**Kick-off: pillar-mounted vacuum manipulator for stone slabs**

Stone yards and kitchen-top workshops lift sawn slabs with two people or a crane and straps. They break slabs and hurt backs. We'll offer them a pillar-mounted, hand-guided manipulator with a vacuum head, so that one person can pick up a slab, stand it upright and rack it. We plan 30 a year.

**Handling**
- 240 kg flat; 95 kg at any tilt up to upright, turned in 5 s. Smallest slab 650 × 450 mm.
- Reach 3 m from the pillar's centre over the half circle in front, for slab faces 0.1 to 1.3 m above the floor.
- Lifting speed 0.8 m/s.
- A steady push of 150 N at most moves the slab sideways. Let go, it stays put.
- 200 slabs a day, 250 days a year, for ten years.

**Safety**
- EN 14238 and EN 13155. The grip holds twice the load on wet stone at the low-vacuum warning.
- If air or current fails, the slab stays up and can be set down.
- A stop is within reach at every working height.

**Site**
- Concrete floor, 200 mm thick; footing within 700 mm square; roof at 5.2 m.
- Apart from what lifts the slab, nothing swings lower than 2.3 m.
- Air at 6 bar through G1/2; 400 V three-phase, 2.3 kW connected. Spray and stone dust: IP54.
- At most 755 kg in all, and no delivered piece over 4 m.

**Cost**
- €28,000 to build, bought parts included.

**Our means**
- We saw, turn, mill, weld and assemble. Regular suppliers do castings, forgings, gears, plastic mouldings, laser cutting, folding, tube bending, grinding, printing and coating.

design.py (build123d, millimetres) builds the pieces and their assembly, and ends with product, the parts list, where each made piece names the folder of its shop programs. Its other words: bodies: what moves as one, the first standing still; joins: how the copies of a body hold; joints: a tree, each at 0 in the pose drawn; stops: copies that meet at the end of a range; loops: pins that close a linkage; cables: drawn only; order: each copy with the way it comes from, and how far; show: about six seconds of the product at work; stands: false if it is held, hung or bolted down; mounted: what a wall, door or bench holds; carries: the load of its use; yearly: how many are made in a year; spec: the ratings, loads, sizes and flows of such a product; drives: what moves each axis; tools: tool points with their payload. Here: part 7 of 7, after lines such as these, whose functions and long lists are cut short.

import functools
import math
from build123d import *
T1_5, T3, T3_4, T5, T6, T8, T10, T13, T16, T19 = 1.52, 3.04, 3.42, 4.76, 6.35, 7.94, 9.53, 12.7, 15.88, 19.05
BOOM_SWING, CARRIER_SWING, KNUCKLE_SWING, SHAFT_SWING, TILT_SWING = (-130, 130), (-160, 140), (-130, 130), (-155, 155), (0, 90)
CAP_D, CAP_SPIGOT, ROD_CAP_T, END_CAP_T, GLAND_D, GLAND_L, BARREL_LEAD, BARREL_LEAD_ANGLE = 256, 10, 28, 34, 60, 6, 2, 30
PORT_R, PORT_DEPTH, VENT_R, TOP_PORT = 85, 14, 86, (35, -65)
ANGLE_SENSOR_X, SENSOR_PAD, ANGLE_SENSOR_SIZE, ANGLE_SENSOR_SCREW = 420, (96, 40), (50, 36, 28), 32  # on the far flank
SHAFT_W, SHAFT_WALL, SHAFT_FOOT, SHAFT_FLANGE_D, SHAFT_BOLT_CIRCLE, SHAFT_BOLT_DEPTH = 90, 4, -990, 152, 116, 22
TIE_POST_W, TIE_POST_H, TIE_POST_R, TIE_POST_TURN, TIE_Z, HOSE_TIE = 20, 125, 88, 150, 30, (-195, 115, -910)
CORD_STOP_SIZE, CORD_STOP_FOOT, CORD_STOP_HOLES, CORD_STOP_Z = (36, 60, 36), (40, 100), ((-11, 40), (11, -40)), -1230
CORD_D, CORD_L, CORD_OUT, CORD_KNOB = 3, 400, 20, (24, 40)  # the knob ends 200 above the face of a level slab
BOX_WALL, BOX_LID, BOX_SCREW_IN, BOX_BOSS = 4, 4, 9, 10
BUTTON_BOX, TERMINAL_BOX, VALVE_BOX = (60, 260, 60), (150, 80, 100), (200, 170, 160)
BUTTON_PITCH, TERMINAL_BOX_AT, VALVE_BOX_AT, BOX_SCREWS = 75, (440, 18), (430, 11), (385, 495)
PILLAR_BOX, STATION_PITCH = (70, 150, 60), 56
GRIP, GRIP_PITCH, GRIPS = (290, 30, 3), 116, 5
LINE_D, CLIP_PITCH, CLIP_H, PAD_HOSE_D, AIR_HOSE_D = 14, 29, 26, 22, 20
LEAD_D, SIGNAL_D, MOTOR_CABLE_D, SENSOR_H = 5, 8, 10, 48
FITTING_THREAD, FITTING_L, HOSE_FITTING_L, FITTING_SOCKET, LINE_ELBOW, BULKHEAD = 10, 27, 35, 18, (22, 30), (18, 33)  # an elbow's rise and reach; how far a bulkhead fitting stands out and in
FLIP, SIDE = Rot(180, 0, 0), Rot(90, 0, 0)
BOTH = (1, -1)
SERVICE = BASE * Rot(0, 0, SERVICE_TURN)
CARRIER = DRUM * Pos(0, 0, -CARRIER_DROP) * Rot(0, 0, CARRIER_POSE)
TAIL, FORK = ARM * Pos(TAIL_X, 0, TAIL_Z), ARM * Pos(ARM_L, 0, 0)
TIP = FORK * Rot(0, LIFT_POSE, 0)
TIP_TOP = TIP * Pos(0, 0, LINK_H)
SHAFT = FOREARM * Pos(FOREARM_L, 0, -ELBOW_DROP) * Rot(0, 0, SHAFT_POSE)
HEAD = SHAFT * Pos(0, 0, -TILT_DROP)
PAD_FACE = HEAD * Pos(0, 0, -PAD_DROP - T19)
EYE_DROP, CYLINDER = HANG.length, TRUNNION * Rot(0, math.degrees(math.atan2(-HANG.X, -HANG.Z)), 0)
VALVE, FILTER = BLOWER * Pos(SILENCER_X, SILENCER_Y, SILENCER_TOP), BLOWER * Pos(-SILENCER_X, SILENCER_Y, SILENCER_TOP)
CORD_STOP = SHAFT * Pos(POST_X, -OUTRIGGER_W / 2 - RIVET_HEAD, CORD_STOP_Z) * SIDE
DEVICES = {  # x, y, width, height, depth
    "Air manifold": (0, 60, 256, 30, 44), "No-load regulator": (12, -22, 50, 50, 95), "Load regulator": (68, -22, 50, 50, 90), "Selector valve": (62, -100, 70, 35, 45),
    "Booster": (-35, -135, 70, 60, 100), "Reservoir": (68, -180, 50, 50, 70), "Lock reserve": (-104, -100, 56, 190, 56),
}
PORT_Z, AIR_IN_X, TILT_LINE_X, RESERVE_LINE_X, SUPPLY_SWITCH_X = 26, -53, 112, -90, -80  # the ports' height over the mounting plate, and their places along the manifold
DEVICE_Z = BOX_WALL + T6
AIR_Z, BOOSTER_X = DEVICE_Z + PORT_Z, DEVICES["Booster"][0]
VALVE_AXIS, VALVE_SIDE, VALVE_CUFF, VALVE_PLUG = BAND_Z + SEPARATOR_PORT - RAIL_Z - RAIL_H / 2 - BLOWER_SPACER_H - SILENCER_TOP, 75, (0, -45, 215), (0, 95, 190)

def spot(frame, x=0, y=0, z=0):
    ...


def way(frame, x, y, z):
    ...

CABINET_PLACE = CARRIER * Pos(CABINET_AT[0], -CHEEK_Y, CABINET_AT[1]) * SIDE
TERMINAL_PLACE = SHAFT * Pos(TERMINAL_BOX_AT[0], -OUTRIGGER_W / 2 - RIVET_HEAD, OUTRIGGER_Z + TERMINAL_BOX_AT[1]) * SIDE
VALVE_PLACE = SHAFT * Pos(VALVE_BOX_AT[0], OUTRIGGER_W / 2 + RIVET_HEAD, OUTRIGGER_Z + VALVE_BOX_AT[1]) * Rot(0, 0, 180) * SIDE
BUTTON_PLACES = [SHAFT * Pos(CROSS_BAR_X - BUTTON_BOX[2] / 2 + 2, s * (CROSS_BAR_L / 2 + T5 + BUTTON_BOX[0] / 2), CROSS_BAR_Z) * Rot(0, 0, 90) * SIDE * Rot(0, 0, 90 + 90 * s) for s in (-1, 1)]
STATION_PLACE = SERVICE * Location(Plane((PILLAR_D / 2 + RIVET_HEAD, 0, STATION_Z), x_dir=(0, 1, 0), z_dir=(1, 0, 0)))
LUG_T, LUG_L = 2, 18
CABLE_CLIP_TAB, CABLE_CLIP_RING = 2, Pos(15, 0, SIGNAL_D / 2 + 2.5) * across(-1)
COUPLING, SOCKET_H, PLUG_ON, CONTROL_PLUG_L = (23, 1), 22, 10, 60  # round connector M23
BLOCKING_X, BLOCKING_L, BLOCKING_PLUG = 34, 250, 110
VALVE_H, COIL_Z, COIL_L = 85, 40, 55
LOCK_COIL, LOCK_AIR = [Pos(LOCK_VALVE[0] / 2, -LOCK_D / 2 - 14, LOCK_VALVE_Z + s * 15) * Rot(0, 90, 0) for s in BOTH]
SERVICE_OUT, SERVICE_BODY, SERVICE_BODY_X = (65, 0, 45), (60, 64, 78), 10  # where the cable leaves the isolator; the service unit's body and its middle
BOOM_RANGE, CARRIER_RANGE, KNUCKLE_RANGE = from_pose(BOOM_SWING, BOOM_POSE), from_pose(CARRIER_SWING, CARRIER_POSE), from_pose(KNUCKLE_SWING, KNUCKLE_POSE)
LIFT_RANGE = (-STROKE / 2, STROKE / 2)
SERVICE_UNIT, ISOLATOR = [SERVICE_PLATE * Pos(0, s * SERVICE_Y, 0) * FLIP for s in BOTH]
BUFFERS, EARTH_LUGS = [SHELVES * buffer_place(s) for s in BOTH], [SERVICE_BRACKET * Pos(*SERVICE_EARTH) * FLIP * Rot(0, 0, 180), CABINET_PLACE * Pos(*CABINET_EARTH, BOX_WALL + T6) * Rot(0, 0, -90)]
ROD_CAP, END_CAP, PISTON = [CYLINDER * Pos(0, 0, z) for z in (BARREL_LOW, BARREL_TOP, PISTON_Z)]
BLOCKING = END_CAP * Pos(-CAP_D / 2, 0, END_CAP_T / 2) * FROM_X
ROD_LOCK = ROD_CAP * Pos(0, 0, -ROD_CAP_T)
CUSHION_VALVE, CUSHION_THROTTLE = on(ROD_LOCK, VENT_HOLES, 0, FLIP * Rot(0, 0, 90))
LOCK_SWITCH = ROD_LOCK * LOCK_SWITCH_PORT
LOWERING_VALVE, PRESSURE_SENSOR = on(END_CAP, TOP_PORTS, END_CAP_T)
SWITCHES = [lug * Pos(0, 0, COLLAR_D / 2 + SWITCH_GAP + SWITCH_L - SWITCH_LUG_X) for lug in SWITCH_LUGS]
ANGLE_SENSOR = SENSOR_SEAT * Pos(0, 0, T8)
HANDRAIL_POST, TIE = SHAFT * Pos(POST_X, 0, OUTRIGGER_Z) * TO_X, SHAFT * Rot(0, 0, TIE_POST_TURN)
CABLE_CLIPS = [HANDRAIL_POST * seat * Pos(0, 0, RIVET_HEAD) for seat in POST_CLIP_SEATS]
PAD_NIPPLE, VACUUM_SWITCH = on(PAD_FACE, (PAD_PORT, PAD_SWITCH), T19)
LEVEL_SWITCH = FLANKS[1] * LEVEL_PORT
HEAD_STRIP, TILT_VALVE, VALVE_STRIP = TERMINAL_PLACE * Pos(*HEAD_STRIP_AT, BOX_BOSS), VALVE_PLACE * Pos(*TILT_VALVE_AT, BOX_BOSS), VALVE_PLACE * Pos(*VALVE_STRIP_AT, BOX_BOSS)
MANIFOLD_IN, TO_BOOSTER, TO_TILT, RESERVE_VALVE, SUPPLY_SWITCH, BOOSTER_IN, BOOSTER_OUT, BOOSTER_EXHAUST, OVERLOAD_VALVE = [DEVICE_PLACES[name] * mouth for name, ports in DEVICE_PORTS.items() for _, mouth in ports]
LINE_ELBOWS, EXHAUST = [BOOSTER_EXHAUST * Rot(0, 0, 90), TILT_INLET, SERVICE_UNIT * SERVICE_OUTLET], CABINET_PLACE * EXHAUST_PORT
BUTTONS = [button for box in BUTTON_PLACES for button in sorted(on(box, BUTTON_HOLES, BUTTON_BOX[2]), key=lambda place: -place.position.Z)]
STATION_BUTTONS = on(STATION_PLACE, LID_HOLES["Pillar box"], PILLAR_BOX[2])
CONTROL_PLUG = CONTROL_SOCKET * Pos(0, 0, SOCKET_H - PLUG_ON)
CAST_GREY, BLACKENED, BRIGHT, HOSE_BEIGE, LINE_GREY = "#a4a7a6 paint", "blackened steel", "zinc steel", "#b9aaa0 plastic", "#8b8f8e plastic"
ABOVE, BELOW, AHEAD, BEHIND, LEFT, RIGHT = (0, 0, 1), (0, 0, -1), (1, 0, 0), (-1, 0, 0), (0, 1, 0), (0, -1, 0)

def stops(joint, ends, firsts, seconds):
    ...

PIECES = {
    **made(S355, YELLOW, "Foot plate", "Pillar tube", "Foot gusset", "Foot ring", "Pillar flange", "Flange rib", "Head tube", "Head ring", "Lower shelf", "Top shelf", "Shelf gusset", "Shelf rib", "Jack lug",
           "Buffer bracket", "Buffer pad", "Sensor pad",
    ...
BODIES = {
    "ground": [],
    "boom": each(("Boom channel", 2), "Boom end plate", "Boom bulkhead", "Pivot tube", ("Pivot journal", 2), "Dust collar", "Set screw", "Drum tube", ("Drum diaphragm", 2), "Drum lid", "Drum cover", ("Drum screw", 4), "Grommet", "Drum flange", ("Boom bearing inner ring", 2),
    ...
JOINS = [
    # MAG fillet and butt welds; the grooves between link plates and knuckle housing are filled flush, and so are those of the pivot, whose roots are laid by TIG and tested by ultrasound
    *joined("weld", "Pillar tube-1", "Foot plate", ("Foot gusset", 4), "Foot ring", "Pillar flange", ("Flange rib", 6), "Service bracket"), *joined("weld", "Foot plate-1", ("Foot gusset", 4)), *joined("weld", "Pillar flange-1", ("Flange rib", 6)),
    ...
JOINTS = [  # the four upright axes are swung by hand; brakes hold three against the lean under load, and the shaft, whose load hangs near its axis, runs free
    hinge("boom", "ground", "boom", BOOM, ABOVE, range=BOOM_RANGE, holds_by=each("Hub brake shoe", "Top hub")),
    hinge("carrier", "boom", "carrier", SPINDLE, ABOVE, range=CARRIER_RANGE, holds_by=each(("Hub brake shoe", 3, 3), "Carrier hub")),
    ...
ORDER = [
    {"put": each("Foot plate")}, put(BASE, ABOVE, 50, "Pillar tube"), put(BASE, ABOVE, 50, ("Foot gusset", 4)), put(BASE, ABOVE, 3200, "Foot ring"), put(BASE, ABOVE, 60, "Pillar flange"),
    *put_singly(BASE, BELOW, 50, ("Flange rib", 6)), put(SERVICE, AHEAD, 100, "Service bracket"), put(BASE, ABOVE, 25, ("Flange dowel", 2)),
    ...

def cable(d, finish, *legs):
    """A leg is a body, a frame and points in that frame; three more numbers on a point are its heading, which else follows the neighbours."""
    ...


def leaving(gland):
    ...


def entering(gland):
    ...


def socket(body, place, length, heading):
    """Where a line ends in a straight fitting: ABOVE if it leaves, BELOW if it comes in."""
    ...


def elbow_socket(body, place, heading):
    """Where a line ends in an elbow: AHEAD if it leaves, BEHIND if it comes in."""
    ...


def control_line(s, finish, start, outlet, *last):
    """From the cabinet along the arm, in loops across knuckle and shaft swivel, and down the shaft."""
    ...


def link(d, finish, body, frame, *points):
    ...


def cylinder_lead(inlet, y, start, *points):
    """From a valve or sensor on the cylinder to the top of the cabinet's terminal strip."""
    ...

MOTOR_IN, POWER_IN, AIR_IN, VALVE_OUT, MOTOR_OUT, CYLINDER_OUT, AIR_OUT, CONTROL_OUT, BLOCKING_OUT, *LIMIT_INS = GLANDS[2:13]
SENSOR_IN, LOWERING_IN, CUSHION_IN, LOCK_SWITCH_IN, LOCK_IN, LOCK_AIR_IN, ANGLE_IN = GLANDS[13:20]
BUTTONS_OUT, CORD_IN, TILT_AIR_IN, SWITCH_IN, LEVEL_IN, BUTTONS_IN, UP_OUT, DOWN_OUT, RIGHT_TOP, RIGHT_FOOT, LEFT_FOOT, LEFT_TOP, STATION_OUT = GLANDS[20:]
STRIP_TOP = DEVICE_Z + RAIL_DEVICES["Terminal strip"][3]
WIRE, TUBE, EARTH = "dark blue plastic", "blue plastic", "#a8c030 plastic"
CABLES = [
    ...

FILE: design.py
    cable(SIGNAL_D, LINE_GREY, ("ground", STATION_BUTTONS[1], (0, -10, -30, *RIGHT)), leaving(STATION_OUT), ("ground", SERVICE, (202, -2, 1350)), ("ground", ISOLATOR, (SERVICE_OUT[0], -26, 22, *BEHIND))),
    control_line(1, LINE_GREY, ("carrier", CABINET_PLACE, (TILT_LINE_X, 105, 100, *RIGHT)), CONTROL_OUT, ("shaft", SHAFT, (60, 55, -722), (175, -30, -755)),
                 ("shaft", CONTROL_PLUG, (0, 0, CONTROL_PLUG_L + 15, *BELOW), (0, 0, CONTROL_PLUG_L, *BELOW))),
    control_line(-1, LINE_GREY, socket("carrier", TO_TILT, FITTING_L, ABOVE), AIR_OUT, ("shaft", SHAFT, (40, 90, -735), (170, 120, -765)), entering(TILT_AIR_IN), elbow_socket("shaft", LINE_ELBOWS[1], BEHIND)),
    cable(AIR_HOSE_D, LINE_GREY, ("barrel", BLOCKING, (19 - BLOCKING_L, 0, BLOCKING_X, *BEHIND), (-BLOCKING_L - 60, 0, BLOCKING_X, *BEHIND)), ("barrel", CYLINDER, (-135, -110, -360)),
          ("carrier", CARRIER, (-440, -190, 190), (-260, -145, 95), (-115, -115, 100, *AHEAD)), entering(CYLINDER_OUT), socket("carrier", BOOSTER_OUT, HOSE_FITTING_L, BELOW)),
    cable(LEAD_D, LINE_GREY, ("carrier", CABINET_PLACE, (-125, 155, 34, *BEHIND)), leaving(BLOCKING_OUT), ("carrier", CARRIER, (-310, -165, 600)),
          ("barrel", CYLINDER, (-110, -150, -70)), ("barrel", BLOCKING, *[(-BLOCKING_PLUG, y, BLOCKING_X, *LEFT) for y in (-65, -34)])),
    *[cable(LEAD_D, LINE_GREY, ("barrel", switch, (0, 0, 0, *ABOVE), (0, 0, 15, *ABOVE), (-45 * s, -15 * s, 70)), ("carrier", CARRIER, (-270 + 15 * s, 10, 420 + 40 * s), (-245, -100 + 13 * s, 545)),
            entering(inlet), ("carrier", CABINET_PLACE, (-118, 135, 37 - 13 * s, *LEFT))) for s, switch, inlet in zip(BOTH, SWITCHES, LIMIT_INS)],
    cylinder_lead(SENSOR_IN, 170, ("barrel", PRESSURE_SENSOR, (0, 0, SENSOR_H, *ABOVE), (15, -20, 90), (85, -80, 90)), (-290, -178, 915), (-230, -176, 740)),
    cylinder_lead(LOWERING_IN, 162, ("barrel", LOWERING_VALVE, (COIL_L, 0, COIL_Z, *AHEAD), (85, -30, COIL_Z)), (-305, -195, 865), (-250, -192, 700)),
    cylinder_lead(CUSHION_IN, 154, ("barrel", CUSHION_VALVE, (COIL_L, 0, COIL_Z, *AHEAD), (110, 8, COIL_Z)), (-335, -185, 380), (-285, -200, 500), (-232, -182, 605)),
    cylinder_lead(LOCK_SWITCH_IN, 146, ("barrel", LOCK_SWITCH, (0, 0, 25, *ABOVE), (0, -35, 70)), (-290, -150, 360), (-255, -182, 480), (-215, -176, 572)),
    cylinder_lead(LOCK_IN, 138, ("barrel", ROD_LOCK * LOCK_COIL, (0, 0, 0, *ABOVE), (0, -10, 60)), (-270, -165, 330), (-230, -178, 460), (-200, -175, 545)),
    cable(SIGNAL_D, TUBE, ("barrel", ROD_LOCK * LOCK_AIR, (0, 0, 0, *ABOVE), (0, -8, 80)), ("carrier", CARRIER, (-250, -135, 290), (-215, -148, 400)),
          entering(LOCK_AIR_IN), ("carrier", CABINET_PLACE, (-100, -30, DEVICE_Z + DEVICES["Lock reserve"][4], *BELOW))),
    cable(LEAD_D, LINE_GREY, ("arm", ANGLE_SENSOR, (0, 0, ANGLE_SENSOR_SIZE[2], *ABOVE), (0, 10, 110)), ("carrier", CARRIER, (265, -300, 60), (120, -260, 85)), entering(ANGLE_IN),
          ("carrier", CABINET_PLACE, (88, -60, 122), (96, 105, 112, *LEFT))),
    cable(MOTOR_CABLE_D, LINE_GREY, ("carrier", CABINET_PLACE, (-20, 110, 75, *RIGHT), (18, 72, 75, *AHEAD)), leaving(MOTOR_OUT),
          ("carrier", CARRIER, (235, -85, 540), (215, 120, 470), (205, 300, 425), (175, 420, 425), (95, 482, 460)), entering(MOTOR_IN), ("carrier", MOTOR_IN[2], (0, 0, -24, *BELOW))),
    cable(SIGNAL_D, LINE_GREY, ("carrier", CABINET_PLACE, (102, 200, 75, *LEFT), (126, 224, 75, *AHEAD)), leaving(VALVE_OUT), ("carrier", CARRIER, (230, -90, 700), (215, 120, 660), (215, 320, 650), (200, 405, 740), (185, 420, 835)),
          ("carrier", VALVE * Pos(*VALVE_PLUG), (33, 0, 38, *BEHIND), (0, 0, 0, *BELOW))),
    cable(SIGNAL_D, LINE_GREY, ("shaft", HEAD_STRIP, (25, 0, 20, *AHEAD)), leaving(BUTTONS_OUT), ("shaft", SHAFT, (580, -44, -825)), ("shaft", CABLE_CLIPS[0] * CABLE_CLIP_RING, (0, 0, 10, *BELOW), (0, 0, -10, *BELOW)),
          ("shaft", SHAFT, (575, -65, -958), (555, -155, -960), (548, -235, -935)), entering(RIGHT_TOP), ("shaft", BUTTONS[0], (0, 10, -31, *RIGHT))),
    cable(LEAD_D, LINE_GREY, ("shaft", CORD_STOP, (0, CORD_STOP_SIZE[1] / 2, CORD_OUT, *LEFT), (0, CORD_STOP_SIZE[1] / 2 + 30, CORD_OUT, *LEFT)),
          ("shaft", SHAFT, (600, -80, -1080), (600, -100, -960), (585, -105, -840)), entering(CORD_IN), ("shaft", HEAD_STRIP, (10, 0, 35, *BELOW))),
    cable(SIGNAL_D, LINE_GREY, ("shaft", BUTTONS[2], (0, -10, -31, *RIGHT)), leaving(RIGHT_FOOT), ("shaft", SHAFT, (548, -230, -1332)),
          ("shaft", CABLE_CLIPS[1] * CABLE_CLIP_RING, (0, 0, -10, *ABOVE), (0, 0, 10, *ABOVE)), ("shaft", SHAFT, (548, 230, -1332)), entering(LEFT_FOOT), ("shaft", BUTTONS[5], (0, 10, -31, *RIGHT))),
    cable(SIGNAL_D, LINE_GREY, ("shaft", BUTTONS[3], (0, -10, -31, *RIGHT)), leaving(LEFT_TOP), ("shaft", SHAFT, (560, 205, -905), (595, 115, -830), (597, 80, -780)),
          entering(BUTTONS_IN), ("shaft", VALVE_PLACE, (-58, 20, 42), (-56, -25, 30)), ("shaft", VALVE_STRIP, (-25, 0, 20, *AHEAD))),
    # The leads of the vacuum switch and the level switch follow the hoses to the valve box
    cable(LEAD_D, LINE_GREY, ("pad", VACUUM_SWITCH, (0, 0, SENSOR_H, *ABOVE)), ("pad", HEAD, (160, -25, -165), (260, 22, -128), (402, 38, -100)), ("shaft", HEAD, (472, 54, 25), (428, 96, 170), (365, 105, 222), (352, 72, 296)),
          ("shaft", SHAFT, (414, 100, -1114)), entering(SWITCH_IN), ("shaft", VALVE_STRIP, (-10, 0, 35, *BELOW))),
    cable(LEAD_D, LINE_GREY, ("shaft", LEVEL_SWITCH, (0, 0, 25, *ABOVE)), ("shaft", HEAD, (-135, 55, 150), (-138, 100, 250), (-100, 112, 356), (0, 100, 386), (150, 89, 365)),
          ("shaft", SHAFT, (290, 74, -1185), (368, 100, -1068)), entering(LEVEL_IN), ("shaft", VALVE_STRIP, (40, 0, 60, *BELOW), (20, 0, 30, *BEHIND))),
    # A cord from the tie post keeps the head hose from swinging
    link(3, "black plastic", "shaft", TIE, (TIE_POST_R - 3, 0, SHAFT_FOOT + TIE_Z, *AHEAD), (TIE_POST_R + 12, 0, SHAFT_FOOT + TIE_Z + 1), (218, 31, -916), (256, 2, -906), (218, -27, -916), (TIE_POST_R + 25, -2, SHAFT_FOOT + TIE_Z + 5)),
    # Earth wires, and the wires and tubes inside the boxes
    link(3, EARTH, "ground", EARTH_LUGS[0], (LUG_L, 0, 2.5, *AHEAD), (28, 0, 4, *AHEAD)),
    link(3, EARTH, "carrier", EARTH_LUGS[1], (LUG_L, 0, 2.5, *AHEAD), (33, 4, 8, *AHEAD)),
    *[link(d, WIRE, "carrier", CABINET_PLACE, (a, 165, 47), (b, 165, 47)) for d, a, b in ((6, -65, -42.5), (4, 2.5, 7.5), (4, 42.5, 47.5), (4, 82.5, 87.5))],
    link(4, WIRE, "carrier", CABINET_PLACE, (95, 205, 50, *LEFT), (70, 230, 50, *BEHIND), (-42, 230, 50, *BEHIND), (-72, 200, 50, *RIGHT), (-72, 175, 50, *RIGHT)),
    link(4, WIRE, "carrier", CABINET_PLACE, (92, 105, 90, *RIGHT), (75, 3, 90, *RIGHT)),
    link(4, WIRE, "carrier", CABINET_PLACE, (99, 105, 60, *RIGHT), (99, -40, 60, *RIGHT), (90, -82.5, 48, *RIGHT)),
    cable(4, WIRE, ("carrier", SUPPLY_SWITCH, (0, 0, SENSOR_H, *ABOVE), (0, 30, SENSOR_H + 25, *LEFT)), ("carrier", CABINET_PLACE, (SUPPLY_SWITCH_X, 142, STRIP_TOP, *BELOW))),
    cable(LINE_D, TUBE, socket("carrier", TO_BOOSTER, FITTING_L, ABOVE), socket("carrier", BOOSTER_IN, FITTING_L, BELOW)),
    cable(LINE_D, TUBE, elbow_socket("carrier", LINE_ELBOWS[0], AHEAD), socket("carrier", EXHAUST * FLIP, BULKHEAD[1], BELOW)),
    link(SIGNAL_D, TUBE, "carrier", RESERVE_VALVE, (0, 0, FITTING_L), (0, 0, 50)),
    *[link(4, TUBE, "carrier", CABINET_PLACE, (x, a, AIR_Z), (x, b, AIR_Z)) for x, a, b in ((25, 45, 3), (55, 45, 3), (32, -47, -82.5), (80, -47, -82.5), (85, -117.5, -155))],
    link(4, TUBE, "carrier", CABINET_PLACE, (43, -180, 70, *BEHIND), (5, -172, 70), (-14.5, -155.5, 70, -1, 1, 0)),
    link(4, WIRE, "ground", STATION_PLACE, (0, STATION_PITCH / 2 - 10, 29), (0, 10 - STATION_PITCH / 2, 29)),
    *[link(4, WIRE, "shaft", box, (0, y - 10, 29), (0, y + 10 - BUTTON_PITCH, 29)) for box in BUTTON_PLACES for y in (BUTTON_PITCH, 0)],
    link(SIGNAL_D, WIRE, "shaft", TERMINAL_PLACE, (BOX_BOSS - 1 - TERMINAL_BOX[0] / 2, 5, 30), (-25, 5, 30)),
    link(4, WIRE, "shaft", VALVE_PLACE, (-18, -35, 30), (-18, 15, 30)),
    *[link(3, WIRE, "shaft", VALVE_PLACE, (-22, -35, 32 + 3 * s, *LEFT), (-45, 5, 54 + 3 * s), (-70, 60, 45 + 3 * s, *LEFT)) for s in BOTH],
    *[link(3, WIRE, "shaft", VALVE_PLACE, (-21, y / 5 - 52 + 2 * s, 45, *ABOVE), (-40, y - 25 + 3 * s, 108), (-75, y + 3 * s, 125, *BEHIND)) for y in (10, 55) for s in BOTH],
]

product = {
    "name": "Pillar manipulator with tilting suction head, 240 kg level and 95 kg tilted",
    "yearly": 30,
    "pieces": PIECES,
    "bodies": BODIES,
    "joins": JOINS,
    "joints": JOINTS,
    "loops": [{"between": ["guide rod", "tip link"], "at": spot(TIP_TOP), "axis": way(TIP, *LEFT)}, {"between": ["piston", "arm"], "at": spot(TAIL), "axis": way(TAIL, *LEFT)}],
    "stops": [*stops("boom", BOOM_RANGE[::-1], [("Boom channel", 2)], [("Boom buffer", 2)]), *stops("carrier", CARRIER_RANGE, ["Carrier stop ring"] * 2, [("Stop buffer", 2)]),
              *stops("knuckle", KNUCKLE_RANGE, ["Knuckle stop ring"] * 2, [("Stop buffer", 3, 4)]), *stops("shaft", SHAFT_SWING, ["Shaft stop ring"] * 2, ["Stop post"] * 2),
              *stops("lift", LIFT_RANGE, ["Piston"] * 2, [("Buffer ring", 2)])],
    "drives": [
        {"joint": "lift", "by": ["Cylinder barrel-1", "Piston-1"], "rated": 18800, "peak": 18800, "speed": 235, "brake": True},  # 6 bar on a 200 bore, 0.8 m/s at the pad; its brake is the rod lock
        {"joint": "tilt", "by": ["Vane case-1", "Vane shaft-1"], "rated": 1100, "peak": 1100, "speed": 20, "brake": True},  # its brake is the tilt valve's pair of check valves
        {"joint": "impeller", "by": ["Blower housing-1", "Blower impeller-1"], "rated": 7.3, "peak": 17, "speed": 17300},
    ],
    # At the warning level, 380 mbar on the 0.205 m2 inside the seal hold 7.8 kN: 240 kg 3.3 times while the slab lies level, and 95 kg, gripped at its balance point, 2.4 times at any tilt on wet stone, at a friction of 0.3
    "tools": [{"on": "Backing plate-1", "at": spot(PAD_FACE, z=-T10 - GRIP[2]), "payload_kg": 240}],
    "carries": [{"on": ["Pad plate-1"], "newtons": 2350}],
    "cables": CABLES,
    "order": ORDER,
    "show": [
        {"move": {"lift": -45, "impeller": 720}, "seconds": 0.8},
        {"move": {"lift": 190}, "seconds": 1.4},
        {"move": {"tilt": 90, "shaft": -70, "knuckle": -70}, "seconds": 1.6},
        {"move": {"boom": 35, "carrier": -45, "lift": 85}, "seconds": 1.6},
        {"move": {"boom": 0, "carrier": 0, "lift": 0, "knuckle": 0, "shaft": 0, "tilt": 0}, "seconds": 1.8},
    ],
    "stands": False,
    "mounted": ["Foot plate-1"],
    "spec": {
        "grams": 755000, "volts": 400, "watts": 2300, "ip": 54, "loads": [{"in": "Cylinder barrel-1", "bar": 6}], "mates": [["End cap-1", "G1/2"], ["Pad plate-1", "G1/2"]],
        "flows": [{"of": "air", "bar": 6, "in": spot(BLOCKING, 25 - BLOCKING_L, 0, BLOCKING_X), "out": spot(END_CAP, -PORT_R, 0, -CAP_SPIGOT - 5), "bore": 11}],
    },
}
